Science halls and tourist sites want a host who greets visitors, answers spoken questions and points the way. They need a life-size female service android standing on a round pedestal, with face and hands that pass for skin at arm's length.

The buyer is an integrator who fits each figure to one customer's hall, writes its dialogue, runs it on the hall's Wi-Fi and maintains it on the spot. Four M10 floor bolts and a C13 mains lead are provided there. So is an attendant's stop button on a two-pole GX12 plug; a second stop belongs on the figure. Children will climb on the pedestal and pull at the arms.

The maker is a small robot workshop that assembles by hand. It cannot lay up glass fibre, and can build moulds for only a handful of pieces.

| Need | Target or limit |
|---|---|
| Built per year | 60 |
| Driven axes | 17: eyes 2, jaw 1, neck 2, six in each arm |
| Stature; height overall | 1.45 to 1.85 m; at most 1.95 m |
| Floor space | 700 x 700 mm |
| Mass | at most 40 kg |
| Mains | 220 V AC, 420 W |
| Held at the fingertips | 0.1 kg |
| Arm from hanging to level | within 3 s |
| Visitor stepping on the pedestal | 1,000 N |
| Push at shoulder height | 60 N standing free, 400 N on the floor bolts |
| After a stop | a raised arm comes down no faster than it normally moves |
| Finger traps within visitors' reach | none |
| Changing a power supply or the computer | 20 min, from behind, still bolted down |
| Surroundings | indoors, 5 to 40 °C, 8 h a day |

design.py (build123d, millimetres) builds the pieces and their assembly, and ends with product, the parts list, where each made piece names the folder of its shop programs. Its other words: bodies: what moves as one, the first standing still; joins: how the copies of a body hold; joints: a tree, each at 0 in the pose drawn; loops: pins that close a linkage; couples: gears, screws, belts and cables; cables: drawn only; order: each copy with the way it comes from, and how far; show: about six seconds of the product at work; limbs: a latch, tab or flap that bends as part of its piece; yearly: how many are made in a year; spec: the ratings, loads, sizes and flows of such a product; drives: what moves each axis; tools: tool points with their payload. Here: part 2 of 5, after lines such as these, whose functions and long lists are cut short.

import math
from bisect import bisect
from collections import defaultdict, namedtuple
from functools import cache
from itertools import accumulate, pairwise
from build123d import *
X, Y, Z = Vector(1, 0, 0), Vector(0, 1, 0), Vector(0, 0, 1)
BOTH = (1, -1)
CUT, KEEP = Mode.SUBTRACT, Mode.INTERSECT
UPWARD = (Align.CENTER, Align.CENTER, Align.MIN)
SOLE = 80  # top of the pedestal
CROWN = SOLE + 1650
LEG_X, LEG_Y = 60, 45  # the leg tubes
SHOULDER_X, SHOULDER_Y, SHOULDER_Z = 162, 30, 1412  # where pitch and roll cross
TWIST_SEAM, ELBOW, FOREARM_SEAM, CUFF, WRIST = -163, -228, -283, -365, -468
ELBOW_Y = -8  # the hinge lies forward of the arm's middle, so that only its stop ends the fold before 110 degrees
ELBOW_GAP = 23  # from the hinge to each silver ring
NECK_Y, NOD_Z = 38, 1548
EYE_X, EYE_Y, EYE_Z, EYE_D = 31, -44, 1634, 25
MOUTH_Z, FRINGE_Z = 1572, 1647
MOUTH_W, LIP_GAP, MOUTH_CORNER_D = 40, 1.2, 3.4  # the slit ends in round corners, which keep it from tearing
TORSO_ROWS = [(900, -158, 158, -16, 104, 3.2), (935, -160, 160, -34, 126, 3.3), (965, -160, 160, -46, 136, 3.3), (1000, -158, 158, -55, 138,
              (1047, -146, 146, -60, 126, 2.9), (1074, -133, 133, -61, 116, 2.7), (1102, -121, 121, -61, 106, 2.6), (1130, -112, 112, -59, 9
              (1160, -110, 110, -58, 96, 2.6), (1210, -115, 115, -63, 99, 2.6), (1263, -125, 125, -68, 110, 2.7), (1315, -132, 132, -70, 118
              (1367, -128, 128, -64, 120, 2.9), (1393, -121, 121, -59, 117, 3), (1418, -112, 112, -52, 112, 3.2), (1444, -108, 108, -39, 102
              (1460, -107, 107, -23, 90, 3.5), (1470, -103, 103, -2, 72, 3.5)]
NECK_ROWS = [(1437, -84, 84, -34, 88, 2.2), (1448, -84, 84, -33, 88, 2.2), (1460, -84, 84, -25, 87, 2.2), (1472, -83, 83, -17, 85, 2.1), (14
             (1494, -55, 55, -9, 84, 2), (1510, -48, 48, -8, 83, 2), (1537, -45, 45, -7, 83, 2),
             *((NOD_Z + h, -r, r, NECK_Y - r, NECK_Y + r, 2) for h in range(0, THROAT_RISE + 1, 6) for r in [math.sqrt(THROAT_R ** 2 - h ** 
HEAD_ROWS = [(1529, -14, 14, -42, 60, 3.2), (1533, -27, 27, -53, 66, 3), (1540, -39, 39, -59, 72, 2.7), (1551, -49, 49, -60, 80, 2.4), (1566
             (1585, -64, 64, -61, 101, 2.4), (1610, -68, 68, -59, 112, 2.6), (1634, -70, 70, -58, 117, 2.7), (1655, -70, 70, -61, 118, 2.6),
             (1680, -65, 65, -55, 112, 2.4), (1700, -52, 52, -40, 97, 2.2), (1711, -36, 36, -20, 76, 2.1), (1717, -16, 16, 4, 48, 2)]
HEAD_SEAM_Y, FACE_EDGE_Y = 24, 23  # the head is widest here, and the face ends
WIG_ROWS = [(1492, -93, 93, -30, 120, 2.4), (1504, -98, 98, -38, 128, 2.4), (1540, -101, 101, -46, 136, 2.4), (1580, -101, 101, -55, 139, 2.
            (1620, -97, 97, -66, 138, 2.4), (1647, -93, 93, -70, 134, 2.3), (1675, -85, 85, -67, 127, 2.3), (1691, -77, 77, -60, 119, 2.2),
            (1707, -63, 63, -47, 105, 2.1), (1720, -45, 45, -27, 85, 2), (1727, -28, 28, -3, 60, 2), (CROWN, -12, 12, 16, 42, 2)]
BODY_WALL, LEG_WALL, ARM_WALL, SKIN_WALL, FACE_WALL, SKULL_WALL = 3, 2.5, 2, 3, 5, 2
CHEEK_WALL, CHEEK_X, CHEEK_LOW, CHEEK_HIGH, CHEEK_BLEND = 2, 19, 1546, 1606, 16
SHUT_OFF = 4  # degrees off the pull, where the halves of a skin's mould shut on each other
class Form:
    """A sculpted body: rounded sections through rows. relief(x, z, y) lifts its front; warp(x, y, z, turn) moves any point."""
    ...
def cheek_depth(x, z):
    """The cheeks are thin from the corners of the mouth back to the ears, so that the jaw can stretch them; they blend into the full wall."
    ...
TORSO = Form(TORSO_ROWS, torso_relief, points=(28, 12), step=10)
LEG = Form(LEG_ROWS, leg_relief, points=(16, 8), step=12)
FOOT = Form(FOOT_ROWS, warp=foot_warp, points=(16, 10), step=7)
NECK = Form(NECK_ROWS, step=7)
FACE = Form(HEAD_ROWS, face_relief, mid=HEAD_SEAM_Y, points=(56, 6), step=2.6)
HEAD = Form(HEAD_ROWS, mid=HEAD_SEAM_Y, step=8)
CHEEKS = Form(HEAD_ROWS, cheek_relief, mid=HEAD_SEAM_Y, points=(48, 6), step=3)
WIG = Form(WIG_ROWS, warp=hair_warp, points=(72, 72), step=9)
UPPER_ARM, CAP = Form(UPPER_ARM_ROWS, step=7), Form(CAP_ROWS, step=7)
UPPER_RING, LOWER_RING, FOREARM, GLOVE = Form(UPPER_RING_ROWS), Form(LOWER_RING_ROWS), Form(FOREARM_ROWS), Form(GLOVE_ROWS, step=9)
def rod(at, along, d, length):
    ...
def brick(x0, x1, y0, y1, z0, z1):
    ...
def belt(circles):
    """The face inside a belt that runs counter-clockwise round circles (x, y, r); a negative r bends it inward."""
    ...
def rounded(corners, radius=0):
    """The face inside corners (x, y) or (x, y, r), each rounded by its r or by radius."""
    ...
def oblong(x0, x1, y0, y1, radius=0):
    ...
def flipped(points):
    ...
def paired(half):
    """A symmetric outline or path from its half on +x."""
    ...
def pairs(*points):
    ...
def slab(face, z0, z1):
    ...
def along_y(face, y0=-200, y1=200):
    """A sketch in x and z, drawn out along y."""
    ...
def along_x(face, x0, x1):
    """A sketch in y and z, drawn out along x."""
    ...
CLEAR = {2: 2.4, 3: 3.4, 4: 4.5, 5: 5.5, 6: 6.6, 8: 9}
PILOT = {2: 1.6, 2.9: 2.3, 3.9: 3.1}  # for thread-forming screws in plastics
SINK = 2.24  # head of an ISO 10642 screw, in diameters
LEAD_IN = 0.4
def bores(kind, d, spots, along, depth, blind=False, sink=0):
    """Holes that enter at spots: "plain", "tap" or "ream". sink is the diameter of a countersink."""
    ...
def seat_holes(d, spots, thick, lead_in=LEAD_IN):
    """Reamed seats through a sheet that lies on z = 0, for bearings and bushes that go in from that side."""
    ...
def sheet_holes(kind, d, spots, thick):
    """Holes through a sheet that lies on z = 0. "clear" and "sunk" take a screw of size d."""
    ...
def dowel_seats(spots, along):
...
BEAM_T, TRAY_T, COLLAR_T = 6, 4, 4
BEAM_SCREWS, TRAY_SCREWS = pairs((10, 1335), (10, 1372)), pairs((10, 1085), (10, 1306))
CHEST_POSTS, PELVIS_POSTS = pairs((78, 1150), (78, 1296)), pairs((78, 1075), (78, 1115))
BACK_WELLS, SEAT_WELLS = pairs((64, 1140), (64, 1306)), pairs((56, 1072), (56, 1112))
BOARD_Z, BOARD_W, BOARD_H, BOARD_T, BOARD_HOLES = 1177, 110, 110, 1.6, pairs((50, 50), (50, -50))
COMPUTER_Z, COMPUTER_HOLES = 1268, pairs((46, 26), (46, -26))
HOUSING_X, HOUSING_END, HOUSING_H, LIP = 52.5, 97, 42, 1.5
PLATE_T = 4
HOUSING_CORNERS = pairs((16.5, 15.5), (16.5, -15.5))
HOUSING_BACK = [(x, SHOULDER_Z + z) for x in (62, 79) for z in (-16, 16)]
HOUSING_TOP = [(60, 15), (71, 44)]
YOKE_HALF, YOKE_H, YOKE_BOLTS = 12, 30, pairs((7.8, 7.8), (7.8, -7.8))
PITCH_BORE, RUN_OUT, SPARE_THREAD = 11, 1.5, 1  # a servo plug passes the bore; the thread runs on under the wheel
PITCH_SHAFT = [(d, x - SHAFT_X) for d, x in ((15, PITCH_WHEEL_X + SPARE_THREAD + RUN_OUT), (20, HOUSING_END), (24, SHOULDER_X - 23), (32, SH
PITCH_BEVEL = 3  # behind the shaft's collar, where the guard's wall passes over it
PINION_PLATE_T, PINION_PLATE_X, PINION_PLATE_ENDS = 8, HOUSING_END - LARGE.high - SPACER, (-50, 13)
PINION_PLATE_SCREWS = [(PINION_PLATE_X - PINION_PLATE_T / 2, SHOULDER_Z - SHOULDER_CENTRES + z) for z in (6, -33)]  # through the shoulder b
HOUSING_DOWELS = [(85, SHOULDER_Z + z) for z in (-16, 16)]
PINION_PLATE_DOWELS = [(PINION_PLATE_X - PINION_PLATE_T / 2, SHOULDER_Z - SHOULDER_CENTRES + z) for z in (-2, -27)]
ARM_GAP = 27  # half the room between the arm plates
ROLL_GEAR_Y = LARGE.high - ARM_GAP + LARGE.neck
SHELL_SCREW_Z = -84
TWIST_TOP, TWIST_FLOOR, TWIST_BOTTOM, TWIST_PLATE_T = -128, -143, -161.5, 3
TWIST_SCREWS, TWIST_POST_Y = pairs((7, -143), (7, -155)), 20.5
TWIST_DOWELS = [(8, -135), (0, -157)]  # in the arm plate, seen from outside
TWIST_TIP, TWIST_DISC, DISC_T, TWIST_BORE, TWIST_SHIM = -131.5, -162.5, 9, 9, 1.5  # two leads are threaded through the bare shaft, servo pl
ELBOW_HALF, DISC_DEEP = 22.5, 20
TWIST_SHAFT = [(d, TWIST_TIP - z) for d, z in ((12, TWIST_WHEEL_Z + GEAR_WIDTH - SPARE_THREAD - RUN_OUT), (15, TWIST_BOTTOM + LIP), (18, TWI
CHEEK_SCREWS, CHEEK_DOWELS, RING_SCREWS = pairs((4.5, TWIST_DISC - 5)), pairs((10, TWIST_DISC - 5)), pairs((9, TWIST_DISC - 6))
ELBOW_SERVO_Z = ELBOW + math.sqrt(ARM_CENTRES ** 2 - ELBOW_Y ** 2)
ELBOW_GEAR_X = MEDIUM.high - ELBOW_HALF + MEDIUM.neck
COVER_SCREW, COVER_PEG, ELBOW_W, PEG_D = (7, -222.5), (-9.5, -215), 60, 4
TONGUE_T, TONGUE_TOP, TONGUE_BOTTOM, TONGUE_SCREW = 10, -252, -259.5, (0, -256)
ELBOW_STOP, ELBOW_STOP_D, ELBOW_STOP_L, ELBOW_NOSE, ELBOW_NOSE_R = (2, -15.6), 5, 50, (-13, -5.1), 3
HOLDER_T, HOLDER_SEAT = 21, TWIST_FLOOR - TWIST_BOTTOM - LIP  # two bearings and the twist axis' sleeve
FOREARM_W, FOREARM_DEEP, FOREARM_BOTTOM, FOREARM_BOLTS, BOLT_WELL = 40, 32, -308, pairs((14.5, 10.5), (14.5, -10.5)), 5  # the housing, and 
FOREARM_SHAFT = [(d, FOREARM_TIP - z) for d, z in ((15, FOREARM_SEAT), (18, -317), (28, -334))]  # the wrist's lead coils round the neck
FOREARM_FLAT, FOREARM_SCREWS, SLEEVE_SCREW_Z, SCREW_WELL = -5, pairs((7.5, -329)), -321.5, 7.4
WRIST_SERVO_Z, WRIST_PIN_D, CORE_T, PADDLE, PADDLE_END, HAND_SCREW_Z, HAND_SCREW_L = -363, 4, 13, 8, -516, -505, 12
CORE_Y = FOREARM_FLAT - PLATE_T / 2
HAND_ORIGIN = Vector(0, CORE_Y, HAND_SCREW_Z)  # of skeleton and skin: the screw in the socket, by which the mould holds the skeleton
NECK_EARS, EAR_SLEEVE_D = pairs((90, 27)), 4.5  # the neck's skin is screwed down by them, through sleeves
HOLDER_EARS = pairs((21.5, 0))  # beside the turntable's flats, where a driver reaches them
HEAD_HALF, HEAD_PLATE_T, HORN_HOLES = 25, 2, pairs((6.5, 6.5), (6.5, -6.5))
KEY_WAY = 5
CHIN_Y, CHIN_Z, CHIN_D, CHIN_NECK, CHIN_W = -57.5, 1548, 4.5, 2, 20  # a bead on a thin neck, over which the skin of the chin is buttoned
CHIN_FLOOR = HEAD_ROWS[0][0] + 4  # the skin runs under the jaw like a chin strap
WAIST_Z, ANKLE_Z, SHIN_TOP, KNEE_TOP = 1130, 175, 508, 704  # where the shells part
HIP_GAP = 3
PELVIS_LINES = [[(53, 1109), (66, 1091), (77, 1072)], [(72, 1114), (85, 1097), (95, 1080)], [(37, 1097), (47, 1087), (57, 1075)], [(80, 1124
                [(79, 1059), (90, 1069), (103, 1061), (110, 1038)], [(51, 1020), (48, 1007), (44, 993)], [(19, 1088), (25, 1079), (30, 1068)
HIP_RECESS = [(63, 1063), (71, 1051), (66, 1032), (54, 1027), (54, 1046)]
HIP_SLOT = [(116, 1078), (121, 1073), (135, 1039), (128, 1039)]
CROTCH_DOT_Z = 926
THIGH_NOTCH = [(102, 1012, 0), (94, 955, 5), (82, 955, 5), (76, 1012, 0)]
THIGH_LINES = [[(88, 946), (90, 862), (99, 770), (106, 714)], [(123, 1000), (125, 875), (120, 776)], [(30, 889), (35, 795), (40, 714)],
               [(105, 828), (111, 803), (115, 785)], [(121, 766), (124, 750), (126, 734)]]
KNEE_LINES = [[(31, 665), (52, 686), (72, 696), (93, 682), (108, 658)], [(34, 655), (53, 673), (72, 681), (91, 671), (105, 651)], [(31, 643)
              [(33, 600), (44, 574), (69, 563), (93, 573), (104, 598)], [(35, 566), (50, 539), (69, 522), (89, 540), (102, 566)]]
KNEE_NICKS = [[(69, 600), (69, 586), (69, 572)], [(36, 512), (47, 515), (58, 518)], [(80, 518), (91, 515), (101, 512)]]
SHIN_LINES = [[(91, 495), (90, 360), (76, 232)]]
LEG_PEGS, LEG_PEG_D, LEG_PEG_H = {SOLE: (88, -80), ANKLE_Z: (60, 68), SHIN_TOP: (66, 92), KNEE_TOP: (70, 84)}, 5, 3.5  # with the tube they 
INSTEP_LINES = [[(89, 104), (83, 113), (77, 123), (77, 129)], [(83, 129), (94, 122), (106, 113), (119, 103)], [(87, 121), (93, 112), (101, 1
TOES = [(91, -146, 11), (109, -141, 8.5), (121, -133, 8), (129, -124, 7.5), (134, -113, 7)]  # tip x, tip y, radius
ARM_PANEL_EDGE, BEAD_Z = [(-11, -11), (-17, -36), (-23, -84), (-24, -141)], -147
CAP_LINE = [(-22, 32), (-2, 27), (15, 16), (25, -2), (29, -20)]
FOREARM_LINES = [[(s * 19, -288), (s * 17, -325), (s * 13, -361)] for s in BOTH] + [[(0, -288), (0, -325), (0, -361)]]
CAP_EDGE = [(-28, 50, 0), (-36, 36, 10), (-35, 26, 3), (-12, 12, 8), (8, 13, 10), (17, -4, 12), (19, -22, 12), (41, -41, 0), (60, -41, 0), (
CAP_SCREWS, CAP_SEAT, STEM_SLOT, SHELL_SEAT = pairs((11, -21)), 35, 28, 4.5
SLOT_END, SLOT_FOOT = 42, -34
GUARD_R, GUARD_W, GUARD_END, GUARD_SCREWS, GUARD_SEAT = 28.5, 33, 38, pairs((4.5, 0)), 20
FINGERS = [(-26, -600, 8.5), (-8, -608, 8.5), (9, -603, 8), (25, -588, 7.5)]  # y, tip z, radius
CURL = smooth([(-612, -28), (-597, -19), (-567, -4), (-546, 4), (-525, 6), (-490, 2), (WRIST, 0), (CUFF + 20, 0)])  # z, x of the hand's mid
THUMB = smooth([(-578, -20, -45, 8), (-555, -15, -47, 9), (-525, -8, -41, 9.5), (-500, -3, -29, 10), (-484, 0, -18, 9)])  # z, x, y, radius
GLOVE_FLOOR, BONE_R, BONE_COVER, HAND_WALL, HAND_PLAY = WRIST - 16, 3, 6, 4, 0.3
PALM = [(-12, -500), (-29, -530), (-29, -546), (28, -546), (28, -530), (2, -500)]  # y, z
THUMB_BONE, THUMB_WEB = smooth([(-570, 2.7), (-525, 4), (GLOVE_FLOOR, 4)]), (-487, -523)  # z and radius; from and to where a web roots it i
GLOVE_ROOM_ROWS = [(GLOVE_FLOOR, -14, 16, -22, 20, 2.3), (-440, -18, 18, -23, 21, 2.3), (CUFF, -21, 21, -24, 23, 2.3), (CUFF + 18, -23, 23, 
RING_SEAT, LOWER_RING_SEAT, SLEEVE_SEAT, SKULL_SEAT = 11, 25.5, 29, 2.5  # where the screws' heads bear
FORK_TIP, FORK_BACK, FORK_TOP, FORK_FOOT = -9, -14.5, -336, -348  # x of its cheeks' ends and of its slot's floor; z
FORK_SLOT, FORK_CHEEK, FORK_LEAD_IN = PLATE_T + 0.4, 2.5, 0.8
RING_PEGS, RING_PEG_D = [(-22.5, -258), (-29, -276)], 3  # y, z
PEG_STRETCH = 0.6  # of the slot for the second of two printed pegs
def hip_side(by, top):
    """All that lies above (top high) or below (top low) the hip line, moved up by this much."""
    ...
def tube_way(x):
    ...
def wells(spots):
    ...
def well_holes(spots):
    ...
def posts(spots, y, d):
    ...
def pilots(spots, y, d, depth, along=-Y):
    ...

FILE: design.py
def hips(half, inside):
    """The pelvis or the seat: the torso under the waist, closed along the hip line."""
    low = TORSO_ROWS[0][0]
    room = (TORSO.solid(BODY_WALL, low, WAIST_Z + 1) & hip_side(BODY_WALL, CROWN)).cut(*inside)
    with BuildPart() as part:
        add(TORSO.solid(0, low, WAIST_Z))
        add(hip_side(0, CROWN), mode=KEEP)
        add(room, mode=CUT)
        add(brick(-200, 200, SEAM_Y, SEAM_Y + 200 * half, 0, CROWN), mode=KEEP)
        add([slab(oblong(s * LEG_X - 16, s * LEG_X + 16, LEG_Y - 16, LEG_Y + 16 + 20 * (half < 0), 15), low, HIP_Z) for s in BOTH], mode=CUT)
    return part.part


@cache
def make_pelvis_shell():
    with BuildPart() as pelvis:
        add(hips(-1, posts(PELVIS_POSTS, SEAM_Y + 1, 10)))
        for path in PELVIS_LINES:
            add([TORSO.crease(path), TORSO.crease(flipped(path))], mode=CUT)
        add(TORSO.crease(paired([(0, 1026), (28, 1034), (47, 1050)]), 6, 1.7), mode=CUT)
        drill(bores("plain", 2, [TORSO.front(0, CROTCH_DOT_Z) - Y * 1.5], Y, 3, sink=7))
        add([along_y(rounded(p, 1.5), -120, -8) for outline in (HIP_RECESS, HIP_SLOT) for p in (outline, flipped(outline))], mode=CUT)
        drill(pilots(PELVIS_POSTS, SEAM_Y, 3.9, 13))
    return pelvis.part


@cache
def make_seat_shell():
    with BuildPart() as seat:
        add(hips(1, wells(SEAT_WELLS)))
        drill(well_holes(SEAT_WELLS))
    return seat.part


def leg_peg(z, way=Z):
    return Plane((*LEG_PEGS[z], z), z_dir=way) * turned([(LEG_PEG_D, LEG_PEG_H)])


def peg_hole(z):
    return bores("plain", LEG_PEG_D + 0.2, [(*LEG_PEGS[z], z)], Z, LEG_PEG_H)


def leg_shell(low, high, lines):
    """A length of leg between two bulkheads, which ride on the tube."""
    with BuildPart() as leg:
        add(LEG.solid(0, low, high))
        add(LEG.solid(LEG_WALL, low + LEG_WALL, high - LEG_WALL).fuse(tube_way(LEG_X)), mode=CUT)
        add([LEG.crease(path, 5, 1.5) for path in lines], mode=CUT)
        add(leg_peg(high))
        drill(peg_hole(low))
    return leg.part


@cache
def make_thigh(side=1):
    if side < 0:
        return handed(make_thigh(), side)
    room = LEG.solid(LEG_WALL, KNEE_TOP + LEG_WALL, 1040) & hip_side(-HIP_GAP - LEG_WALL, 0)
    with BuildPart() as thigh:
        add(LEG.solid(0, KNEE_TOP, 1035))
        add(hip_side(-HIP_GAP, 0), mode=KEEP)
        add(room.fuse(tube_way(LEG_X)), mode=CUT)
        add(along_y(rounded(THIGH_NOTCH), -120, -30), mode=CUT)
        add([LEG.crease(path, 4, 1.2) for path in THIGH_LINES], mode=CUT)
        drill(peg_hole(KNEE_TOP))
    return thigh.part


@cache
def make_knee(side=1):
    return leg_shell(SHIN_TOP, KNEE_TOP, KNEE_LINES + KNEE_NICKS) if side > 0 else handed(make_knee(), side)


@cache
def make_shin(side=1):
    return leg_shell(ANKLE_Z, SHIN_TOP, SHIN_LINES) if side > 0 else handed(make_shin(), side)


@cache
def make_foot(side=1):
    if side < 0:
        return handed(make_foot(), side)
    with BuildPart() as foot:
        add(FOOT.solid())
        for x, y, r in TOES:
            tip = Vector(x, y, SOLE + r + 0.4)
            way = Vector(-0.26, 1, 0.1).normalized()
            with BuildSketch(Plane(tip, x_dir=way, z_dir=way.cross(Z))) as toe:
                with Locations((r * 2.4, 0)):
                    SlotOverall(r * 6.4, 2 * r)
                split(bisect_by=Plane.XZ)
            revolve(toe.sketch, Axis(tip, way))
        add(FOOT.solid(5, SOLE - 1, 160).fuse(tube_way(LEG_X)).cut(rod((*LEG_PEGS[SOLE], SOLE), Z, 10, 60)), mode=CUT)
        add([FOOT.crease(path, 4, 1.3) for path in INSTEP_LINES], mode=CUT)
        add([leg_peg(SOLE, -Z), leg_peg(ANKLE_Z)])
    return foot.part


def front_and_back(crease):
    return [crease, crease.mirror(Plane.XZ)]


def slot_end():
    return Rot(0, SLOT_END, 0) * slab(oblong(-40, 0, -STEM_SLOT / 2, STEM_SLOT / 2, 8), 0, 60)


def arm_half(half):
    """The front (-1) or back (1) shell of the left upper arm."""
    seat = Vector(0, half * (ARM_GAP + PLATE_T), SHELL_SCREW_Z)
    lug = Vector(25, half * CAP_SCREWS[0][0], CAP_SCREWS[0][1])
    with BuildPart() as part:
        add(shell(UPPER_ARM, ARM_WALL, inside=[rod(seat, Y * half, 10, 20), rod(lug, X, 7, 20)], closed=ARM_WALL))
        add(Plane((0, half * 37.6, 0), z_dir=Y * half) * turned([(15, 3)], ends=0.8))  # ring round the roll pivot
        add(UPPER_ARM.solid(-2, BEAD_Z - 1, BEAD_Z + 1) - UPPER_ARM.solid(0.7, BEAD_Z - 2, BEAD_Z + 2), mode=CUT)  # sets off the bead at its lower end
        add(front_and_back(UPPER_ARM.crease(ARM_PANEL_EDGE, 4, 0.9)), mode=CUT)
        add(brick(-60, 60, half * 0.15, half * 60, -200, 60), mode=KEEP)
        add(along_x(oblong(-STEM_SLOT / 2, STEM_SLOT / 2, SLOT_FOOT, 60, 8), -60, 0) + slot_end(), mode=CUT)
        drill(bores("plain", CLEAR[3], [seat], Y * half, 20) + bores("plain", 6.2, [seat + Y * half * SHELL_SEAT], Y * half, 20) + bores("plain", PIVOT_D + 0.8, [(0, 0, 0)], Y * half, 60))
        drill(bores("plain", PILOT[2.9], [lug - X], X, 20))
    return part.part


@cache
def make_upper_arm_shell(half):
    """The left arm's front is the right arm's back, turned round."""
    return arm_half(half)


@cache
def make_shoulder_cap():
    with BuildPart() as cap:
        add(CAP.solid())
        add(front_and_back(CAP.crease(CAP_LINE, 4, 0.9)), mode=CUT)
        add(along_y(rounded(CAP_EDGE)), mode=KEEP)
        add(Pos(0, 0, 0.4) * UPPER_ARM.solid(-0.4, -50), mode=CUT)
        add(brick(-70, 0, -STEM_SLOT / 2, STEM_SLOT / 2, 0, 60) + slot_end(), mode=CUT)
        drill(bores("plain", CLEAR[3], [(20, y, z) for y, z in CAP_SCREWS], X, 30) + bores("plain", 6, [(CAP_SEAT, y, z) for y, z in CAP_SCREWS], X, 30))
    return cap.part


@cache
def make_shoulder_guard():
    """The black drum under the cap, on the roll axis. It shuts the slot and hides the roll wheel, and the slot's end sweeps close over it."""
    (shaft, neck), (collar, end) = PITCH_SHAFT[-2:]
    lean, top, land = math.tan(math.radians(GUARD_END)), GUARD_R + 1, end - neck - PITCH_BEVEL + 0.4
    with BuildPart() as guard:
        add(along_y(disc(2 * GUARD_R), -GUARD_W / 2, GUARD_W / 2))
        chamfer(guard.edges().filter_by(GeomType.CIRCLE), 1)
        add(along_y(rounded([(-GUARD_R, 6), (-YOKE_HALF - 0.2, 6), (-YOKE_HALF - 0.2, YOKE_H / 2), (YOKE_H / 2 * lean, YOKE_H / 2), (top * lean, top), (-GUARD_R, top)])), mode=KEEP)
        drill(bores("plain", collar + 0.6, [(0.3 - YOKE_HALF, 0, 0)], -X, land) + bores("plain", shaft + 0.6, [(0.3 - YOKE_HALF - land, 0, 0)], -X, GUARD_R, sink=collar + 0.6))
        drill(bores("plain", CLEAR[3], level(GUARD_SCREWS, 0), Z, GUARD_R) + bores("plain", 6.2, level(GUARD_SCREWS, GUARD_SEAT), Z, GUARD_R))
    return guard.part


@cache
def make_upper_ring():
    with BuildPart() as ring:
        add(shell(UPPER_RING, ARM_WALL, inside=[rod((x, DISC_DEEP, z), Y, 8, 30) for x, z in RING_SCREWS]))
        drill(bores("plain", CLEAR[3], [(x, DISC_DEEP, z) for x, z in RING_SCREWS], Y, 30) + bores("plain", 6, [(x, DISC_DEEP + RING_SEAT, z) for x, z in RING_SCREWS], Y, 30))
    return ring.part


@cache
def make_elbow_cover(side=1):
    if side < 0:
        return handed(make_elbow_cover(), side)
    wall, top, cheek = 1.6, ELBOW + ELBOW_GAP - 0.5, ELBOW_HALF + PLATE_T
    with BuildPart() as cover:
        for depth, mode in ((0, Mode.ADD), (wall, CUT)):
            with BuildPart(mode=mode) as barrel:
                add(along_x(belt([(ELBOW_Y, ELBOW, 21.5 - depth), (12, ELBOW + 11, 16 - depth), (14, top + 14, 14 - depth), (-2, top + 14, 14 - depth)]), 0.15 - depth, ELBOW_W / 2 - depth))
                fillet(barrel.faces().sort_by(Axis.X)[-1].edges(), 8 - depth)
        add(brick(-10, 40, -60, 60, top, top + 60), mode=CUT)
        add([rod((cheek, *COVER_SCREW), X, 9, 2.5), rod((cheek, *COVER_PEG), X, 7, 2.5), rod((cheek, *COVER_PEG), -X, PEG_D - 0.3, 1.5)])
        for front, room in (([(-50, ELBOW + 32), (-50, ELBOW - 40)], 0.8), ([(-40, ELBOW - 40)], 5)):  # for the tongue, and wider behind it for the cable
            add(along_x(rounded([(ELBOW_Y, ELBOW), *front, (40, ELBOW - 40), (40, ELBOW - 4)]), -1, TONGUE_T / 2 + room), mode=CUT)
        drill(bores("plain", CLEAR[3], [(ELBOW_W / 2, *COVER_SCREW)], -X, 4, sink=SINK * 3))
    return cover.part


@cache
def make_lower_ring(side):
    """One of two halves, which come off sideways and lay the forearm servo's plugs open."""
    (y, z), half, deep = TONGUE_SCREW, FOREARM_W / 2, FOREARM_DEEP / 2 + 0.2
    with BuildPart() as ring:
        add(shell(LOWER_RING, ARM_WALL, inside=[rod((s * half, y, z), X * s, 7, 40) for s in BOTH] + [rod((-5, *spot), X, 6.5, 10) for spot in RING_PEGS], closed=ARM_WALL))
        ways = [oblong(-half, half, -deep, deep), oblong(-TONGUE_T / 2 - 0.2, TONGUE_T / 2 + 0.2, 0, 28), oblong(4, 15, 12, 25, 2)]  # for the tongue's foot, its tail and the cable
        add([slab(way, z + 1, 0) for way in ways], mode=CUT)
        drill(bores("plain", CLEAR[3], [(0, y, z)], X * side, 40) + bores("plain", 6, [(side * LOWER_RING_SEAT, y, z)], X * side, 20))
        add(rod((side * 22, y, z), X * side, 8.6, 9) - rod((0, y, z), X * side, CLEAR[3], 40) - rod((side * LOWER_RING_SEAT, y, z), X * side, 6, 20))
        add(LOWER_RING.crease([(0, -256), (0, -267), (0, -279)], 3, 0.8), mode=CUT)
        add(brick(side * 0.1, side * 60, -60, 60, FOREARM_SEAM, 0), mode=KEEP)
        if side > 0:
            add([Plane((1, *spot), z_dir=-X) * turned([(RING_PEG_D, 4.5)]) for spot in RING_PEGS])
        else:
            drill(hole_and_slot(bores("plain", RING_PEG_D + 0.3, [(0, *spot) for spot in RING_PEGS], -X, 5), PEG_STRETCH))
    return ring.part


@cache
def make_forearm_shell():
    half = FORK_SLOT / 2 + FORK_CHEEK
    with BuildPart() as rib:
        add(brick(-40, FORK_TIP, CORE_Y - half, CORE_Y + half, FORK_FOOT, FORK_TOP))
        add(brick(FORK_BACK, 0, CORE_Y - FORK_SLOT / 2, CORE_Y + FORK_SLOT / 2, FORK_FOOT, FORK_TOP), mode=CUT)
        chamfer(rib.edges().filter_by(Axis.Z).group_by(Axis.X)[-1].sort_by(Axis.Y)[1:3], FORK_LEAD_IN)
        add(brick(-40, FORK_BACK, CORE_Y - half, CORE_Y + half, FORK_TOP, SLEEVE_SCREW_Z))  # ties the fork to the screw's post
    with BuildPart() as forearm:
        add(shell(FOREARM, ARM_WALL, inside=[rib.part] + [rod((s * FOREARM_SHAFT[-1][0] / 2, 0, SLEEVE_SCREW_Z), X * s, 9, 30) for s in BOTH]))
        add([FOREARM.crease(path, 3, 0.8) for path in FOREARM_LINES], mode=CUT)
        for s in BOTH:
            drill(bores("plain", CLEAR[3], [(0, 0, SLEEVE_SCREW_Z)], X * s, 40) + bores("plain", 6, [(s * SLEEVE_SEAT, 0, SLEEVE_SCREW_Z)], X * s, 20))
    return forearm.part


def digit(middle, root, tip):
    """A finger: middle(z) gives x, y and radius; it ends in a round tip."""
    heights = [tip + h for h in (0, 0.7, 2, 4, 7)] + [tip + 7 + (root - tip - 7) * k / 6 for k in range(1, 7)]
    rows = []
    for z, share in zip(heights, [0.25, 0.5, 0.72, 0.9] + [1] * 7):
        x, y, r = middle(z)
        rows.append((z, x - 1.08 * r * share, x + 1.08 * r * share, y - r * share, y + r * share, 2))
    return Form(rows, points=(6, 6), step=3.5).solid()


@cache
def hand_form():
    with BuildPart() as hand:
        add(GLOVE.solid())
        for y, tip, r in FINGERS:
            add(digit(lambda z: (CURL(z)[0], y, r * (0.74 + 0.26 * (z - tip) / (-535 - tip))), -535, tip))
        add(digit(THUMB, -488, -576))
    return hand.part


def paddle_socket(top=GLOVE_FLOOR):
    """Room for the core's paddle, with a lead-in."""
    half, deep = (PADDLE + HAND_PLAY) / 2, (CORE_T + HAND_PLAY) / 2
    return along_y(rounded(paired([(half, PADDLE_END - HAND_PLAY), (half, top - 1), (half + 1, top)])), CORE_Y - deep, CORE_Y + deep)


def hand_screw_way():
    """Through the palm, to the screw that pins the hand to its core."""
    return rod((-(PADDLE + HAND_PLAY) / 2, CORE_Y, HAND_SCREW_Z), -X, 4.1, 30)


def socket_outline():
    return oblong(-PADDLE / 2 - HAND_WALL, PADDLE / 2 + HAND_WALL, CORE_Y - CORE_T / 2 - HAND_WALL, CORE_Y + CORE_T / 2 + HAND_WALL, 2)


def thumb_web():
    """From the thumb's bone to the middle of the socket, with a fillet between the two at its lower end."""
    (top, low), sections = THUMB_WEB, []
    for z in range(top, low - 1, -6):
        sections.append(Pos(0, 0, z) * belt([(*THUMB(z)[:2], BONE_R), (0, CORE_Y, BONE_R + 1)]).outer_wire())
    return Solid.make_loft(sections) - along_x(rounded([(-42, low - 5, 0), (-27, low + 14, 8), (-12, low - 1, 0), (-12, low + 6, 0), (0, low + 6, 0), (0, low - 5, 0)]), -20, 20)


@cache
def hand_bones():
    with BuildPart() as bones:
        add(slab(socket_outline(), PADDLE_END - HAND_WALL, GLOVE_FLOOR))
        add(along_x(rounded(PALM, 4), 0.5, 9.5))
        for y, tip, _ in FINGERS:
            add(digit(lambda z: (CURL(z)[0], y, BONE_R - 0.5), -540, tip + BONE_COVER))
        add(thumb_web())
        add(digit(lambda z: (*THUMB(z)[:2], *THUMB_BONE(z)), GLOVE_FLOOR - 1, -576 + BONE_COVER))
    return bones.part


@cache
def make_hand_skeleton(side=1):  # a socket for the core, a palm and five bones, moulded into the skin
    if side < 0:
        return handed(make_hand_skeleton(), side)
    with BuildPart() as skeleton:
        with Locations(-HAND_ORIGIN):
            add(hand_bones())
            add([paddle_socket(), hand_screw_way()], mode=CUT)
    return skeleton.part


def glove_room():
    """Round the wrist's works."""
    return Form(GLOVE_ROOM_ROWS).solid()


@cache
def make_hand_skin(side=1):
    if side < 0:
        return handed(make_hand_skin(), side)
    with BuildPart() as hand:
        with Locations(-HAND_ORIGIN):
            add(hand_form())
            for room in (glove_room(), hand_bones(), hand_screw_way()):
                add(room, mode=CUT)
    return hand.part


def neck_form():
    hem = NECK_ROWS[0][0]
    with BuildPart() as neck:
        add(NECK.solid())
        add([slab(oblong(x - math.copysign(15, x), x + math.copysign(5.5, x), y - 7, y + 7, 4), hem, hem + SKIN_WALL) for x, y in NECK_EARS])
        drill(bores("plain", EAR_SLEEVE_D, [(x, y, hem) for x, y in NECK_EARS], Z, SKIN_WALL))
    return neck.part


def neck_room():
    return NECK.solid(SKIN_WALL, NECK_ROWS[0][0] - 1, NECK_ROWS[-1][0] + 1)


def key_ways(side):
    """Under the hair: holes that stretch to pass the screws of the nod's horn and pivot, and their key"""
    return [rod((side * 30, NECK_Y + y, NOD_Z + z), X * side, d, 90) for y, z, d in [(0, 0, KEY_WAY + 1)] + [(*spot, KEY_WAY) for spot in HORN_HOLES] * (side > 0)]


@cache
def make_neck_skin():
    with BuildPart() as neck:
        add(neck_form())
        add(neck_room(), mode=CUT)
        add(key_ways(1) + key_ways(-1), mode=CUT)
    return neck.part


def chin_lug(play=0):
    bead = belt([(CHIN_Y - 3 * play - 0.1, CHIN_Z, CHIN_D / 2 + play), (CHIN_Y + play, CHIN_Z, CHIN_D / 2 + play)])
    neck = oblong(CHIN_Y, CHIN_Y + 7, CHIN_Z - CHIN_NECK / 2 - play, CHIN_Z + CHIN_NECK / 2 + play)
    return along_x((bead + neck).face(), -CHIN_W / 2 - play, CHIN_W / 2 + play)


def skull_form():
    return HEAD.solid(FACE_WALL, CHIN_FLOOR, HEAD_ROWS[-1][0] - FACE_WALL)


def face_room():
    """What the face skin lies on: skull, jaw, eyeballs, and the opening for the neck, whose sides lean for the mould's shut-off."""
    half, front, back = 44, -22, 140
    with BuildPart() as room:
        add(skull_form())
        add(slab(rounded(paired([(half, front, half), (half + (back - front) * math.tan(math.radians(SHUT_OFF)), back, 0)])), 1500, 1556))
        add(CHEEKS.solid(cheek_depth, CHEEK_LOW - 4, CHEEK_HIGH + 4))
        add(chin_lug(0.1))
        with Locations(*((s * EYE_X, EYE_Y, EYE_Z) for s in BOTH)):
            Sphere(EYE_D / 2 + 0.4, rotation=(0, 0, 90))
    return room.part

def face_openings():
    """Between the lids and between the lips."""
    corner, blend = MOUTH_W / 2, 6
    half = [(corner - 4.5, -LIP_GAP / 2 - blend, -blend), (corner, 0, MOUTH_CORNER_D / 2), (corner - 4.5, LIP_GAP / 2 + blend, -blend)]
    cuts = [along_y(Pos(0, MOUTH_Z) * belt(half + flipped(half[::-1])), -100, -40)]
    for s in BOTH:
        inner, outer = (s * (EYE_X - 12), -1), (s * (EYE_X + 12), 1)
        lids = Wire([Edge.make_three_point_arc(inner, (s * (EYE_X - 1), 5.5), outer), Edge.make_three_point_arc(outer, (s * (EYE_X + 1), -5), inner)])
        cuts.append(along_y(Pos(0, EYE_Z) * Face(lids), -100, EYE_Y))
    return cuts


@cache
def make_face_skin():
    with BuildPart() as face:
        add(FACE.solid())
        add(brick(-100, 100, FACE_EDGE_Y, 200, 0, CROWN), mode=CUT)
        add(face_room(), mode=CUT)
        add(face_openings(), mode=CUT)
    return face.part


@cache
def make_wig():
    widest = next(r for r in HEAD_ROWS if r[0] > FRINGE_Z)
    inside = Form([(WIG_ROWS[0][0] - 1, *widest[1:]), *(r for r in HEAD_ROWS if r[0] >= widest[0])], mid=HEAD_SEAM_Y, step=8)
    with BuildPart() as wig:
        add(WIG.solid())
        add(inside.solid(), mode=CUT)
        add(along_y(rounded(paired([(49, 1480, 0), (51, 1545, 100), (62, 1600, 100), (60, FRINGE_Z, 12)])), -120, 10), mode=CUT)
    return wig.part


# ================================================================ Pedestal and frame
BASE_HOLES = (sheet_holes("clear", 8, [*BALLAST_SCREWS, *((s * LEG_X + x, LEG_Y + y) for s in BOTH for x, y in FLANGE_BOLTS)], BASE_T) + sheet_holes("clear", 4, POSTS, BASE_T)
              + sheet_holes("tap", 4, [*PADS, EARTH, *REAR_HATCH_SCREWS, *((s * SUPPLY_X + x, y) for s in BOTH for x, y in DRAWER_STUDS)], BASE_T))


def vents(x, first, count=4):
    return [oblong(x - 40, x + 40, y - 3, y + 3, 2.9) for y in range(first, first + 15 * count, 15)]


BASE_OUTLINE = (disc(PEDESTAL_D - 2 * RIM_T) + oblong(-62, 62, 250, ANCHORS[0][1] + 16, 14)).face()


@cache
def make_base_plate():
    # She is set down over the heads of two floor bolts and slid back. Two more go through the tongue behind the rim, on 10 mm sleeves: they are tightened from above, and bar the way forward.
    keyhole = belt([(0, 0, ANCHOR_D / 2), (9.5, 10, -4), (0, 27, 10.5), (-9.5, 10, -4)])
    anchors = [Pos(x, y) * keyhole for x, y in KEYHOLES] + [disc(ANCHOR_D, x, y) for x, y in ANCHORS]
    left, right = (SUPPLY_X + s * (DRAWER_W / 2 - 9) for s in (-1, 1))
    window = [(left, -108), (right, -108), (right, 105), (left, 195)]  # a drawer rides on its edges
    hatchways = [rounded(window, 8), rounded(flipped(window), 8), oblong(-65, 65, 130, 240, 10)]
    return sheet(BASE_OUTLINE, BASE_T, BASE_HOLES, [*vents(SUPPLY_X - 15, -175, 3), *vents(15 - SUPPLY_X, -175, 3), *vents(0, -150), *hatchways, *anchors], EDGE_BREAK)


@cache
def make_ballast():  # sawn off 80 x 30 flat bar; it keeps her from tipping backward
    return sheet(oblong(*BALLAST), BALLAST_H, bores("tap", 8, level(BALLAST_SCREWS, 0), Z, 12, True))


REAR_HATCH_HOLES = sheet_holes("clear", 4, REAR_HATCH_SCREWS, HATCH_T)


def drawer_holes(side):
    return bores("plain", CLEAR[4], [(side * SUPPLY_X + x, y, 0) for x, y in SUPPLY_HOLES], Z, DRAWER_T, sink=SINK * 4)


@cache
def make_supply_tray(side):  # with its hatch it is a drawer, which brings the supply out backward while she stands
    slot = rounded(paired([(STUD_D + 2, DRAWER_NOSE - 1, 0), (STUD_D / 2 + 0.3, DRAWER_NOSE + 5, 3), (STUD_D / 2 + 0.3, DRAWER_STUDS[0][1] + STUD_D, 3)]))
    outline = Pos(side * SUPPLY_X, 0) * oblong(-DRAWER_W / 2, DRAWER_W / 2, DRAWER_NOSE, PEDESTAL_D, 8) & disc(PEDESTAL_D - 2 * RIM_T)
    return sheet(outline.face(), DRAWER_T, drawer_holes(side), [Pos(side * SUPPLY_X + x, 0) * slot for x, _ in DRAWER_STUDS])


def hoop(start, arc):
    """A length of the pedestal's side, seen from above, from this many degrees round from +x."""
    outer, inner = ([(X * r).rotate(Axis.Z, start + arc * k / 2) for k in range(3)] for r in (PEDESTAL_D / 2, PEDESTAL_D / 2 - RIM_T))
    return Face(Wire([Edge.make_three_point_arc(*outer), Edge.make_line(outer[-1], inner[-1]), Edge.make_three_point_arc(*inner[::-1]), Edge.make_line(inner[0], outer[0])]))


def radial(degrees):
    """Outward, so far round from the back toward her left."""
    return Y.rotate(Axis.Z, -degrees)


HATCH_ARC, HATCH_MID = (RIM_GAP - PANEL_ARC) / 2 - 2 * HATCH_GAP, (RIM_GAP + PANEL_ARC) / 4
HATCH_H = BASE_T + POST_H - 0.5  # it passes under the top
HATCH_OUTLINE = hoop(90 - HATCH_ARC / 2, HATCH_ARC)


@cache
def make_supply_hatch():
    with BuildPart() as hatch:
        extrude(HATCH_OUTLINE, HATCH_H, dir=Z)
        chamfer(hatch.faces().filter_by(Plane.XY).edges(), EDGE_BREAK)
        for out in (radial(angle - HATCH_MID) for angle in HATCH_SCREWS):
            drill(bores("plain", CLEAR[4], [Z * (PANEL_MID - FOOT_H)], out, PEDESTAL_D))
    return hatch.part


STAY_HOLES = sheet_holes("tap", 4, [(0, 0)], RIB_T)


@cache
def make_rim_stay():
    return sheet(oblong(-POST_H / 2, POST_H / 2, -STAY_W / 2, STAY_W / 2), RIB_T, STAY_HOLES)


@cache
def make_rear_hatch():  # for the lid's earth lead, which is fitted after the lid
    return sheet(oblong(-81, 81, 124, 246, 6), HATCH_T, REAR_HATCH_HOLES, vents(0, 140))


@cache
def make_base_rib():
    return sheet(oblong(-POST_H / 2, POST_H / 2, -RIB_L / 2, RIB_L / 2), RIB_T, windows=[disc(RIB_HOLE_D, 0, y) for y in RIB_HOLES])


@cache
def make_pedestal_rim():
    with BuildPart() as rim:
        extrude(hoop(90 + RIM_GAP / 2, 360 - RIM_GAP), BASE_T + POST_H, dir=Z)
    return rim.part


PANEL_HOLES = sheet_holes("clear", 4, [(-PANEL_EARTH_X, 0), *pairs((PANEL_SCREW_X, 0))], RIM_T)


@cache
def make_inlet_panel():  # cut-outs for an IEC 60320 C14 inlet and a GX12 socket
    return sheet(oblong(-PANEL_W / 2, PANEL_W / 2, -POST_H / 2, POST_H / 2 - 0.5), RIM_T, PANEL_HOLES, [oblong(-INLET_X - 23.75, -INLET_X + 23.75, -13.75, 13.75, 1), disc(12.2, -STOP_X)])


@cache
def make_pedestal_top():
    return sheet(disc(PEDESTAL_D), TOP_T, windows=[disc(TUBE_HOLE, s * LEG_X, LEG_Y) for s in BOTH] + [disc(LEG_PEG_D + 0.3, x, y) for x, y in pairs(LEG_PEGS[SOLE])], edge_break=EDGE_BREAK)


FLANGE_HOLES = sheet_holes("tap", 8, FLANGE_BOLTS, FLANGE_T)


@cache
def make_leg_flange():
    return sheet(disc(FLANGE_D), FLANGE_T, FLANGE_HOLES, [disc(TUBE_D + 0.3)])


LEG_TUBE_HOLES = bores("plain", CLEAR[6], [(0, TUBE_D / 2, HIP_BOLT_Z - DECK)], -Y, TUBE_D) + bores("plain", CABLE_PORT_D, [(-TUBE_D / 2, 0, CABLE_PORT_Z - DECK)], X, TUBE_D / 2)


@cache
def make_leg_tube():
    with BuildPart() as tube:
        with BuildSketch():
            Circle(TUBE_D / 2)
            Circle(TUBE_D / 2 - TUBE_WALL, mode=CUT)
        extrude(amount=TUBE_TOP - DECK)
        drill(LEG_TUBE_HOLES)
    return tube.part


HIP_FRONT, HIP_BACK = SHOULDER_Y - SPINE / 2 - 10, LEG_Y + TUBE_D / 2 + 6
HIP_HOLES = (bores("plain", CLEAR[6], [(s * LEG_X, HIP_BACK, HIP_BOLT_Z - HIP_Z) for s in BOTH], -Y, 20) + bores("tap", 6, [(s * LEG_X, LEG_Y - 14.5, HIP_BOLT_Z - HIP_Z) for s in BOTH], -Y, 12, True)
             + bores("plain", CLEAR[6], [(s * SPINE_BOLT_X, HIP_BACK, SPINE_BOLT_Z - HIP_Z) for s in BOTH], -Y, 20)
             + bores("tap", 6, [(s * SPINE_BOLT_X, HIP_FRONT, SPINE_BOLT_Z - HIP_Z) for s in BOTH], Y, 10)
             + bores("tap", 5, [(x, HIP_BACK, z - HIP_Z) for x, z in TUBE_GRUBS], -Y, 7) + bores("tap", 5, [(x, HIP_BACK, z - HIP_Z) for x, z in SPINE_GRUBS], -Y, HIP_BACK - SEAM_Y))
HIP_HALF, HIP_CABLE_D, SOCKET_PLAY = 82, 22, 0.2
HIP_OUTLINE = oblong(-HIP_HALF, HIP_HALF, HIP_FRONT, HIP_BACK, 10)
SPINE_SOCKET = Pos(0, SHOULDER_Y) * oblong(*(s * (SPINE + SOCKET_PLAY) / 2 for s in (-1, 1, -1, 1)), SPINE_R)


@cache
def make_hip_block():
    with BuildPart() as block:
        extrude(HIP_OUTLINE, HIP_H, dir=Z)
        add(slab(SPINE_SOCKET, HIP_H - SOCKET, HIP_H), mode=CUT)
        drill(bores("plain", TUBE_D + SOCKET_PLAY, [(s * LEG_X, LEG_Y, 0) for s in BOTH], Z, SOCKET, sink=TUBE_D + SOCKET_PLAY + 2 * LEAD_IN) + bores("plain", HIP_CABLE_D, [(s * LEG_X, LEG_Y, 0) for s in BOTH], Z, HIP_H))
        drill(HIP_HOLES)
    return block.part


SPINE_HOLES = (bores("plain", CLEAR[6], [(s * SPINE_BOLT_X, SPINE / 2, SPINE_BOLT_Z - SPINE_Z) for s in BOTH], -Y, SPINE)
               + bores("tap", 5, [(x, SPINE / 2, z - SPINE_Z) for x, z in BEAM_SCREWS + TRAY_SCREWS], -Y, SPINE_WALL)
               + [h for s in BOTH for h in bores("tap", 4, [(s * SPINE / 2, TIE_Y - SHOULDER_Y, TIE_Z - SPINE_Z)], X * -s, SPINE_WALL)])


@cache
def make_spine():
    with BuildPart() as spine:
        with BuildSketch():
            RectangleRounded(SPINE, SPINE, SPINE_R)
            RectangleRounded(SPINE - 2 * SPINE_WALL, SPINE - 2 * SPINE_WALL, SPINE_R - SPINE_WALL, mode=CUT)
        extrude(amount=SPINE_TOP - SPINE_Z)
        drill(SPINE_HOLES)
    return spine.part


def lowered(spots, by):
    return [(x, z - by, *rest) for x, z, *rest in spots]


BEAM_HOLES = sheet_holes("clear", 5, lowered(BEAM_SCREWS, SHOULDER_Z), BEAM_T) + sheet_holes("clear", 4, lowered(pairs(*HOUSING_BACK, *PINION_PLATE_SCREWS), SHOULDER_Z), BEAM_T)
BEAM_HOLES += [h for pair in (HOUSING_DOWELS, PINION_PLATE_DOWELS) for spots in (pair, flipped(pair)) for h in dowel_holes(lowered(spots, SHOULDER_Z), BEAM_T, face=BEAM_T)]


@cache
def make_shoulder_beam():
    top = HOUSING_H / 2
    return sheet(rounded(paired([(45, -86), (92, -34), (92, top), (54, top), (54, -20)]), 3), BEAM_T, BEAM_HOLES)


TRAY_HOLES = (sheet_holes("clear", 5, lowered(TRAY_SCREWS, BOARD_Z), TRAY_T) + sheet_holes("clear", 4, lowered(CHEST_POSTS + PELVIS_POSTS, BOARD_Z), TRAY_T)
              + sheet_holes("tap", 4, lowered(BACK_WELLS + SEAT_WELLS, BOARD_Z), TRAY_T) + sheet_holes("tap", 3, BOARD_HOLES + lowered(COMPUTER_HOLES, BOARD_Z - COMPUTER_Z), TRAY_T))


@cache
def make_board_tray():
    ways = [oblong(s * 61, s * 81, 1160 - BOARD_Z, 1278 - BOARD_Z, 6) for s in BOTH]  # for the cables
    return sheet(oblong(-88, 88, 1062 - BOARD_Z, 1317 - BOARD_Z, 6), TRAY_T, TRAY_HOLES, ways)


COLLAR_HOLES = (sheet_holes("clear", 3, pairs(*HOUSING_TOP), COLLAR_T) + sheet_holes("sunk", 3, [(x, NECK_Y - y) for x, y in MEDIUM.holes], COLLAR_T)
                + sheet_holes("tap", 3, [(x, NECK_Y + y) for x, y in HOLDER_EARS] + NECK_EARS, COLLAR_T))


@cache
def make_collar_plate():
    outline = rounded(paired([(50, -35, 50), (96, 10, 20), (96, 44, 20), (50, 89, 50)]))
    return sheet(outline, COLLAR_T, COLLAR_HOLES, [disc(17, 0, NECK_Y), oblong(27, 54, 0, 62, 8), oblong(-54, -27, 0, 62, 8)])


# ================================================================ Gears
def teeth(module, count):
    """Involute teeth at 20 degrees, the first on +x."""
    pitch, tip, root = module * count / 2, module * (count / 2 + 1), module * (count / 2 - 1.25)
    base = pitch * math.cos(math.radians(20))
    involute = lambda r: math.tan(a := math.acos(min(base / r, 1))) - a
    half = lambda r: (math.pi * module - BACKLASH) / (4 * pitch) + involute(pitch) - involute(r)
    spot = lambda r, a: Vector(r * math.cos(a), r * math.sin(a))
    foot, edges = max(base, root), []
    for k in range(count):
        a = 2 * math.pi * k / count
        flanks = [[spot(r, a + s * half(r)) for r in (root, foot, (foot + 2 * pitch + tip) / 4, tip)] for s in (-1, 1)]
        for flank in flanks:
            edges += [Edge.make_three_point_arc(*flank[1:])] + ([Edge.make_line(*flank[:2])] if foot > root else [])
        edges.append(Edge.make_three_point_arc(flanks[0][3], spot(tip, a), flanks[1][3]))
        edges.append(Edge.make_three_point_arc(flanks[1][0], spot(root, a + math.pi / count), spot(root, a + 2 * math.pi / count - half(root))))
    return Face(Wire(edges))


def serration(d):
    """Corners of a servo's 25-tooth spline."""
    return [((d / 2 - SPLINE_DEPTH * (k % 2)) * math.sin(math.pi * k / SPLINE_TEETH), (d / 2 - SPLINE_DEPTH * (k % 2)) * math.cos(math.pi * k / SPLINE_TEETH)) for k in range(2 * SPLINE_TEETH)]


def spline(d):
    return Face(Wire.make_polygon(serration(d)))


def wheel(stage):
    with BuildPart() as gear:
        extrude(teeth(stage.module, stage.wheel), GEAR_WIDTH, dir=Z)
        Box(stage.square, stage.square, GEAR_WIDTH, align=UPWARD, mode=CUT)
    return gear.part


def journal(stage):
    """Diameter and length of the end of a pinion that runs in the bush."""
    return stage.bush.bore - JOURNAL_PLAY, PINION_FLOAT + stage.bush.long


def spline_mouth(servo, z=0):
    """A lead-in for the servo's output."""
    return bores("plain", servo.spline - 2 * SPLINE_DEPTH - 0.1, [(0, 0, z)], Z, 1, sink=servo.spline + LEAD_IN)


def pinion(stage, servo, hub=0):
    """From the servo's collar outward: a hub if it has one, the teeth, and the journal."""
    d, length = journal(stage)
    with BuildPart() as gear:
        extrude(Pos(0, 0, hub) * teeth(stage.module, stage.pinion), PINION_WIDTH, dir=Z)
        if hub:
            Cylinder(PINION_HUB_D / 2, hub, align=UPWARD)
        add(rod((0, 0, hub + PINION_WIDTH), Z, d, length))
        chamfer(gear.edges().sort_by(Axis.Z)[-1], LEAD_IN)
        extrude(spline(servo.spline), hub + PINION_WIDTH + length, dir=Z, mode=CUT)
        drill(spline_mouth(servo))
    return gear.part


def bush_seat(stage, spot, thick):
    return seat_holes(stage.bush.seat, [spot], thick, BUSH_WALL)


@cache
def make_shoulder_wheel():
    return wheel(SHOULDER_STAGE)


@cache
def make_shoulder_pinion():
    return pinion(SHOULDER_STAGE, LARGE)


@cache
def make_arm_wheel():
    return wheel(ARM_STAGE)


@cache
def make_twist_pinion():
    return pinion(ARM_STAGE, MEDIUM, PINION_HUB)


@cache
def make_elbow_pinion():
    return pinion(ARM_STAGE, MEDIUM)


# ================================================================ Shoulder and arm
HOUSING_L = HOUSING_END - HOUSING_X
HOUSING_HOLES = (bores("tap", 3, [(x, y, HOUSING_L) for x, y in HOUSING_CORNERS], -Z, 7, True)
                 + bores("tap", 4, [(z - SHOULDER_Z, SPINE / 2, x - HOUSING_X) for x, z in HOUSING_BACK], -Y, 7, True)
                 + dowel_seats([(z - SHOULDER_Z, SPINE / 2, x - HOUSING_X) for x, z in HOUSING_DOWELS], -Y)
                 + [h for s in BOTH for h in bores("tap", 3, [(s * HOUSING_H / 2, y - SHOULDER_Y, x - HOUSING_X) for x, y in HOUSING_TOP], X * -s, 6, True)])


def bearing_seat(kind, top, lip):
    """A bored seat that opens at z = top and ends on a lip."""
    d = SEATS[kind]
    drill(bores("plain", d, [(0, 0, top)], -Z, top - lip, sink=d + 2 * LEAD_IN) + bores("plain", LIP_D[kind], [(0, 0, 0)], Z, top))


@cache
def make_pitch_housing():
    with BuildPart() as housing:
        Box(HOUSING_H, SPINE, HOUSING_L, align=UPWARD)
        bearing_seat("6804", HOUSING_L, LIP)
        drill(HOUSING_HOLES)
    return housing.part


PITCH_PLATE_HOLES = sheet_holes("sunk", 3, [(y, x) for x, y in HOUSING_CORNERS], PLATE_T) + sheet_holes("plain", FLOAT_HOLE, lowered(LARGE.holes, -SHOULDER_CENTRES), PLATE_T)


@cache
def make_pitch_plate():
    return sheet(rounded(paired([(22, -22), (22, 26), (17, 40), (17, 88)]), 4), PLATE_T, PITCH_PLATE_HOLES, [disc(LIP_D["6804"])])


PINION_PLATE_HOLES = (bush_seat(SHOULDER_STAGE, (0, 0), PINION_PLATE_T) + sheet_holes("plain", FLOAT_HOLE, [(x, -y) for x, y in LARGE.holes], PINION_PLATE_T))
PINION_PLATE_TAPS = [h for s in BOTH for h in bores("tap", 4, [(s * SPINE / 2, z - SHOULDER_Z + SHOULDER_CENTRES, PINION_PLATE_T / 2) for _, z in PINION_PLATE_SCREWS], X * -s, 7, True)]
PINION_PLATE_HOLES += [h for s in BOTH for h in dowel_seats([(s * SPINE / 2, z - SHOULDER_Z + SHOULDER_CENTRES, PINION_PLATE_T / 2) for _, z in PINION_PLATE_DOWELS], X * -s)]


@cache
def make_pinion_plate():
    """It carries the pitch pinion's bush, and ties the servo's top to the shoulder beam. Either edge may be the back."""
    return sheet(oblong(-SPINE / 2, SPINE / 2, *PINION_PLATE_ENDS), PINION_PLATE_T, PINION_PLATE_HOLES + PINION_PLATE_TAPS)


def sleeve(outer, inner, length):
    with BuildPart() as ring:
        add(turned([(outer, length)], inner, 0.2))
    return ring.part


# A sleeve lies between the outer rings, and in it a spacer of the same length between the inner rings, which takes the press's force and the nut's pull past the balls.
PITCH_SLEEVE = (31.9, 28.6, HOUSING_L - LIP - 2 * BEARINGS["6804"][2])
TWIST_SLEEVE = (23.9, 21.4, HOLDER_SEAT - 2 * BEARINGS["6802"][2])
PITCH_SPACER, TWIST_SPACER = (28, 20.1, PITCH_SLEEVE[2]), (21, 15.1, TWIST_SLEEVE[2])


@cache
def make_pitch_sleeve():
    return sleeve(*PITCH_SLEEVE)


@cache
def make_twist_sleeve():
    return sleeve(*TWIST_SLEEVE)


@cache
def make_pitch_spacer():
    return sleeve(*PITCH_SPACER)


@cache
def make_twist_spacer():
    return sleeve(*TWIST_SPACER)


def square(stage, over):
    """Section of the seat that carries a wheel."""
    half = (stage.square + over) / 2
    return oblong(-half, half, -half, half, 1)


def squared(stage, low, high):
    """Cuts four flats for a wheel."""
    add(brick(-30, 30, -30, 30, low, high) - slab(square(stage, -SQUARE_PLAY), low, high), mode=CUT)


PITCH_SHAFT_HOLES = bores("tap", 4, [(x, y, PITCH_SHAFT[-1][1]) for x, y in YOKE_BOLTS], -Z, 7.2, True)
PITCH_SQUARE, TWIST_SQUARE = (shaft[0][1] + GEAR_WIDTH - SPARE_THREAD - RUN_OUT + 0.3 for shaft in (PITCH_SHAFT, TWIST_SHAFT))


@cache
def make_pitch_shaft():
    with BuildPart() as shaft:
        add(turned(PITCH_SHAFT, PITCH_BORE, bevel=PITCH_BEVEL))
        squared(SHOULDER_STAGE, 0, PITCH_SQUARE)
        drill(PITCH_SHAFT_HOLES)
    return shaft.part


YOKE_L = ARM_GAP - 2  # half its length, between the shims
ROLL_PIN_L, ROLL_PIN_DEEP = 32, 16  # each pin is pressed to the floor of its hole; its end stands in the shell's ring, and keeps the shell from turning on its screw
YOKE_HOLES = (bores("plain", CLEAR[4], [(YOKE_HALF, y, z) for y, z in YOKE_BOLTS], -X, 2 * YOKE_HALF) + bores("plain", PITCH_BORE, [(YOKE_HALF, 0, 0)], -X, 2 * YOKE_HALF, sink=PITCH_BORE + 2)
              + [h for s in BOTH for h in bores("ream", PIVOT_HOLE, [(0, s * YOKE_L, 0)], Y * -s, ROLL_PIN_DEEP, True, PIVOT_D + 2 * LEAD_IN)])
GUARD_TAPS = bores("tap", 3, [(x, y, YOKE_H / 2) for x, y in GUARD_SCREWS], -Z, 6, True)


@cache
def make_shoulder_yoke():
    with BuildPart() as yoke:
        add(along_y(oblong(-YOKE_HALF, YOKE_HALF, -YOKE_H / 2, YOKE_H / 2), -YOKE_L, ROLL_GEAR_Y))
        add(along_y(square(SHOULDER_STAGE, SQUARE_PRESS), ROLL_GEAR_Y, YOKE_L))
        chamfer(yoke.faces().sort_by(Axis.Y)[-1].edges(), LEAD_IN)
        drill(YOKE_HOLES + GUARD_TAPS)
    return yoke.part


ARM_PLATE_HOLES = (seat_holes(SEATS["F688"], [(0, 0)], PLATE_T) + bush_seat(SHOULDER_STAGE, (0, -SHOULDER_CENTRES), PLATE_T) + sheet_holes("tap", 3, [(0, SHELL_SCREW_Z)], PLATE_T)
                   + sheet_holes("plain", FLOAT_HOLE, [(x, -SHOULDER_CENTRES - y) for x, y in LARGE.holes], PLATE_T) + sheet_holes("clear", 3, TWIST_SCREWS, PLATE_T) + dowel_holes(TWIST_DOWELS, PLATE_T))


@cache
def make_arm_plate():
    outline = belt([(0, 0, 14), (-11, -56, 5), (-11, -86, 5), (-7, -156, 5), (7, -156, 5), (11, -86, 5), (11, -56, 5)])
    return sheet(outline, PLATE_T, ARM_PLATE_HOLES, [oblong(-6, 6, -132, -94, 5)])


TWIST_H, TWIST_W, TWIST_NOSE, GEAR_WAY = TWIST_TOP - TWIST_BOTTOM, 29, 28, 30
TWIST_OUTLINE = rounded([(-TWIST_W / 2, -ARM_GAP), (TWIST_W / 2, -ARM_GAP), (TWIST_NOSE, -7, 6), (TWIST_NOSE, 7, 6), (TWIST_W / 2, ARM_GAP), (-TWIST_W / 2, ARM_GAP)], 1)
TWIST_HOUSING_HOLES = ([h for s in BOTH for h in bores("tap", 3, [(x, s * ARM_GAP, z - TWIST_BOTTOM) for x, z in TWIST_SCREWS], Y * -s, 7, True)]
                       + [h for s in BOTH for h in dowel_seats([(-s * x, s * ARM_GAP, z - TWIST_BOTTOM) for x, z in TWIST_DOWELS], Y * -s)]
                       + bores("tap", 3, [(0, s * TWIST_POST_Y, TWIST_H) for s in BOTH], -Z, 6, True)
                       + bores("ream", ARM_STAGE.bush.seat, [(ARM_CENTRES, 0, TWIST_FLOOR - TWIST_BOTTOM)], -Z, TWIST_FLOOR - TWIST_BOTTOM, sink=ARM_STAGE.bush.seat + 2 * BUSH_WALL))


@cache
def make_twist_housing():
    """The seats of the shaft's bearings and of the pinion's bush lie in one piece."""
    with BuildPart() as housing:
        extrude(TWIST_OUTLINE, TWIST_H, dir=Z)
        add(brick(-TWIST_W, TWIST_W, -GEAR_WAY / 2, GEAR_WAY / 2, TWIST_FLOOR - TWIST_BOTTOM, TWIST_H), mode=CUT)
        bearing_seat("6802", TWIST_FLOOR - TWIST_BOTTOM, LIP)
        drill(TWIST_HOUSING_HOLES)
    return housing.part


TWIST_PLATE_HOLES = sheet_holes("clear", 3, [(ARM_CENTRES - y, x) for x, y in MEDIUM.holes] + [(0, s * TWIST_POST_Y) for s in BOTH], TWIST_PLATE_T)


@cache
def make_twist_plate():
    half = [(-15, 4, 0.5), (-15, 14), (-7, 26), (7, 26), (14, 13), (29, 9)]
    outline = rounded([(2, 4, 3.9), *half, *((x, -y, *r) for x, y, *r in half[::-1]), (2, -4, 3.9)], 3)  # the slot lets the cable into the shaft
    return sheet(outline, TWIST_PLATE_T, TWIST_PLATE_HOLES, [disc(PINION_HUB_D + 0.6, ARM_CENTRES)])


TWIST_SHAFT_HOLES = ([h for s in BOTH for h in bores("tap", 3, [(s * ELBOW_HALF, y, TWIST_TIP - z) for y, z in CHEEK_SCREWS], X * -s, 7, True)]
                     + [h for s in BOTH for h in dowel_seats([(s * ELBOW_HALF, y, TWIST_TIP - z) for y, z in CHEEK_DOWELS], X * -s)]
                     + bores("tap", 3, [(x, DISC_DEEP, TWIST_TIP - z) for x, z in RING_SCREWS], -Y, 6, True))
CABLE_SLOT = (10, 5)  # across the disc's underside, where the leads and their plugs turn out of the bore


@cache
def make_twist_shaft():
    end = TWIST_SHAFT[-1][1]
    with BuildPart() as shaft:
        add(turned(TWIST_SHAFT, TWIST_BORE))
        Box(2 * ELBOW_HALF, 2 * DISC_DEEP, end, align=UPWARD, mode=KEEP)
        squared(ARM_STAGE, 0, TWIST_SQUARE)
        add(brick(-CABLE_SLOT[0] / 2, CABLE_SLOT[0] / 2, -DISC_DEEP, DISC_DEEP, end - CABLE_SLOT[1], end), mode=CUT)
        drill(TWIST_SHAFT_HOLES)
    return shaft.part


def cheek_holes(side):
    servo = [(x, ELBOW_SERVO_Z + y) for x, y in MEDIUM.holes]
    return (seat_holes(SEATS["F688"], [(side * ELBOW_Y, 0)], PLATE_T) + bush_seat(ARM_STAGE, (0, ELBOW_SERVO_Z - ELBOW), PLATE_T) * (side > 0)
            + sheet_holes("clear", 3, lowered(CHEEK_SCREWS, ELBOW), PLATE_T) + dowel_holes(lowered(CHEEK_DOWELS[::-side], ELBOW), PLATE_T)
            + sheet_holes("plain", FLOAT_HOLE, lowered(servo, ELBOW), PLATE_T) + sheet_holes("tap", 3, [(side * COVER_SCREW[0], COVER_SCREW[1] - ELBOW)], PLATE_T))


@cache
def make_elbow_cheek(side=1):
    top = TWIST_DISC - ELBOW + 0.5
    circles = [(side * ELBOW_Y, 0, 11.5), (side * 7, 6, 6.5), (side * 10, top - 4, 4), (-side * 10, top - 4, 4), (-side * 23.5, 19, -10)]
    nose = belt([(side * (ELBOW_Y + share * ELBOW_NOSE[0]), share * ELBOW_NOSE[1], ELBOW_NOSE_R) for share in (0.6, 1)])  # ends the fold
    return sheet((belt(circles[::side]) + nose).face(), PLATE_T, cheek_holes(side), [disc(PEG_D, side * COVER_PEG[0], COVER_PEG[1] - ELBOW)])


# The tongue is drawn in the arm's y and z about the hinge; its own z is the arm's x.
TONGUE_HUB_D, TONGUE_BOSS_D, TONGUE_END = 15, 12, ELBOW_GEAR_X + GEAR_WIDTH
TONGUE_BOSS = TONGUE_END + PIVOT_SHIM  # on the other side, up to the bearing
TONGUE_TENON = (square(ARM_STAGE, SQUARE_PRESS) & disc(TONGUE_HUB_D)).face()
TONGUE_FOOT = oblong(-FOREARM_DEEP / 2 - ELBOW_Y, FOREARM_DEEP / 2 - ELBOW_Y, TONGUE_BOTTOM - ELBOW, TONGUE_TOP - ELBOW)
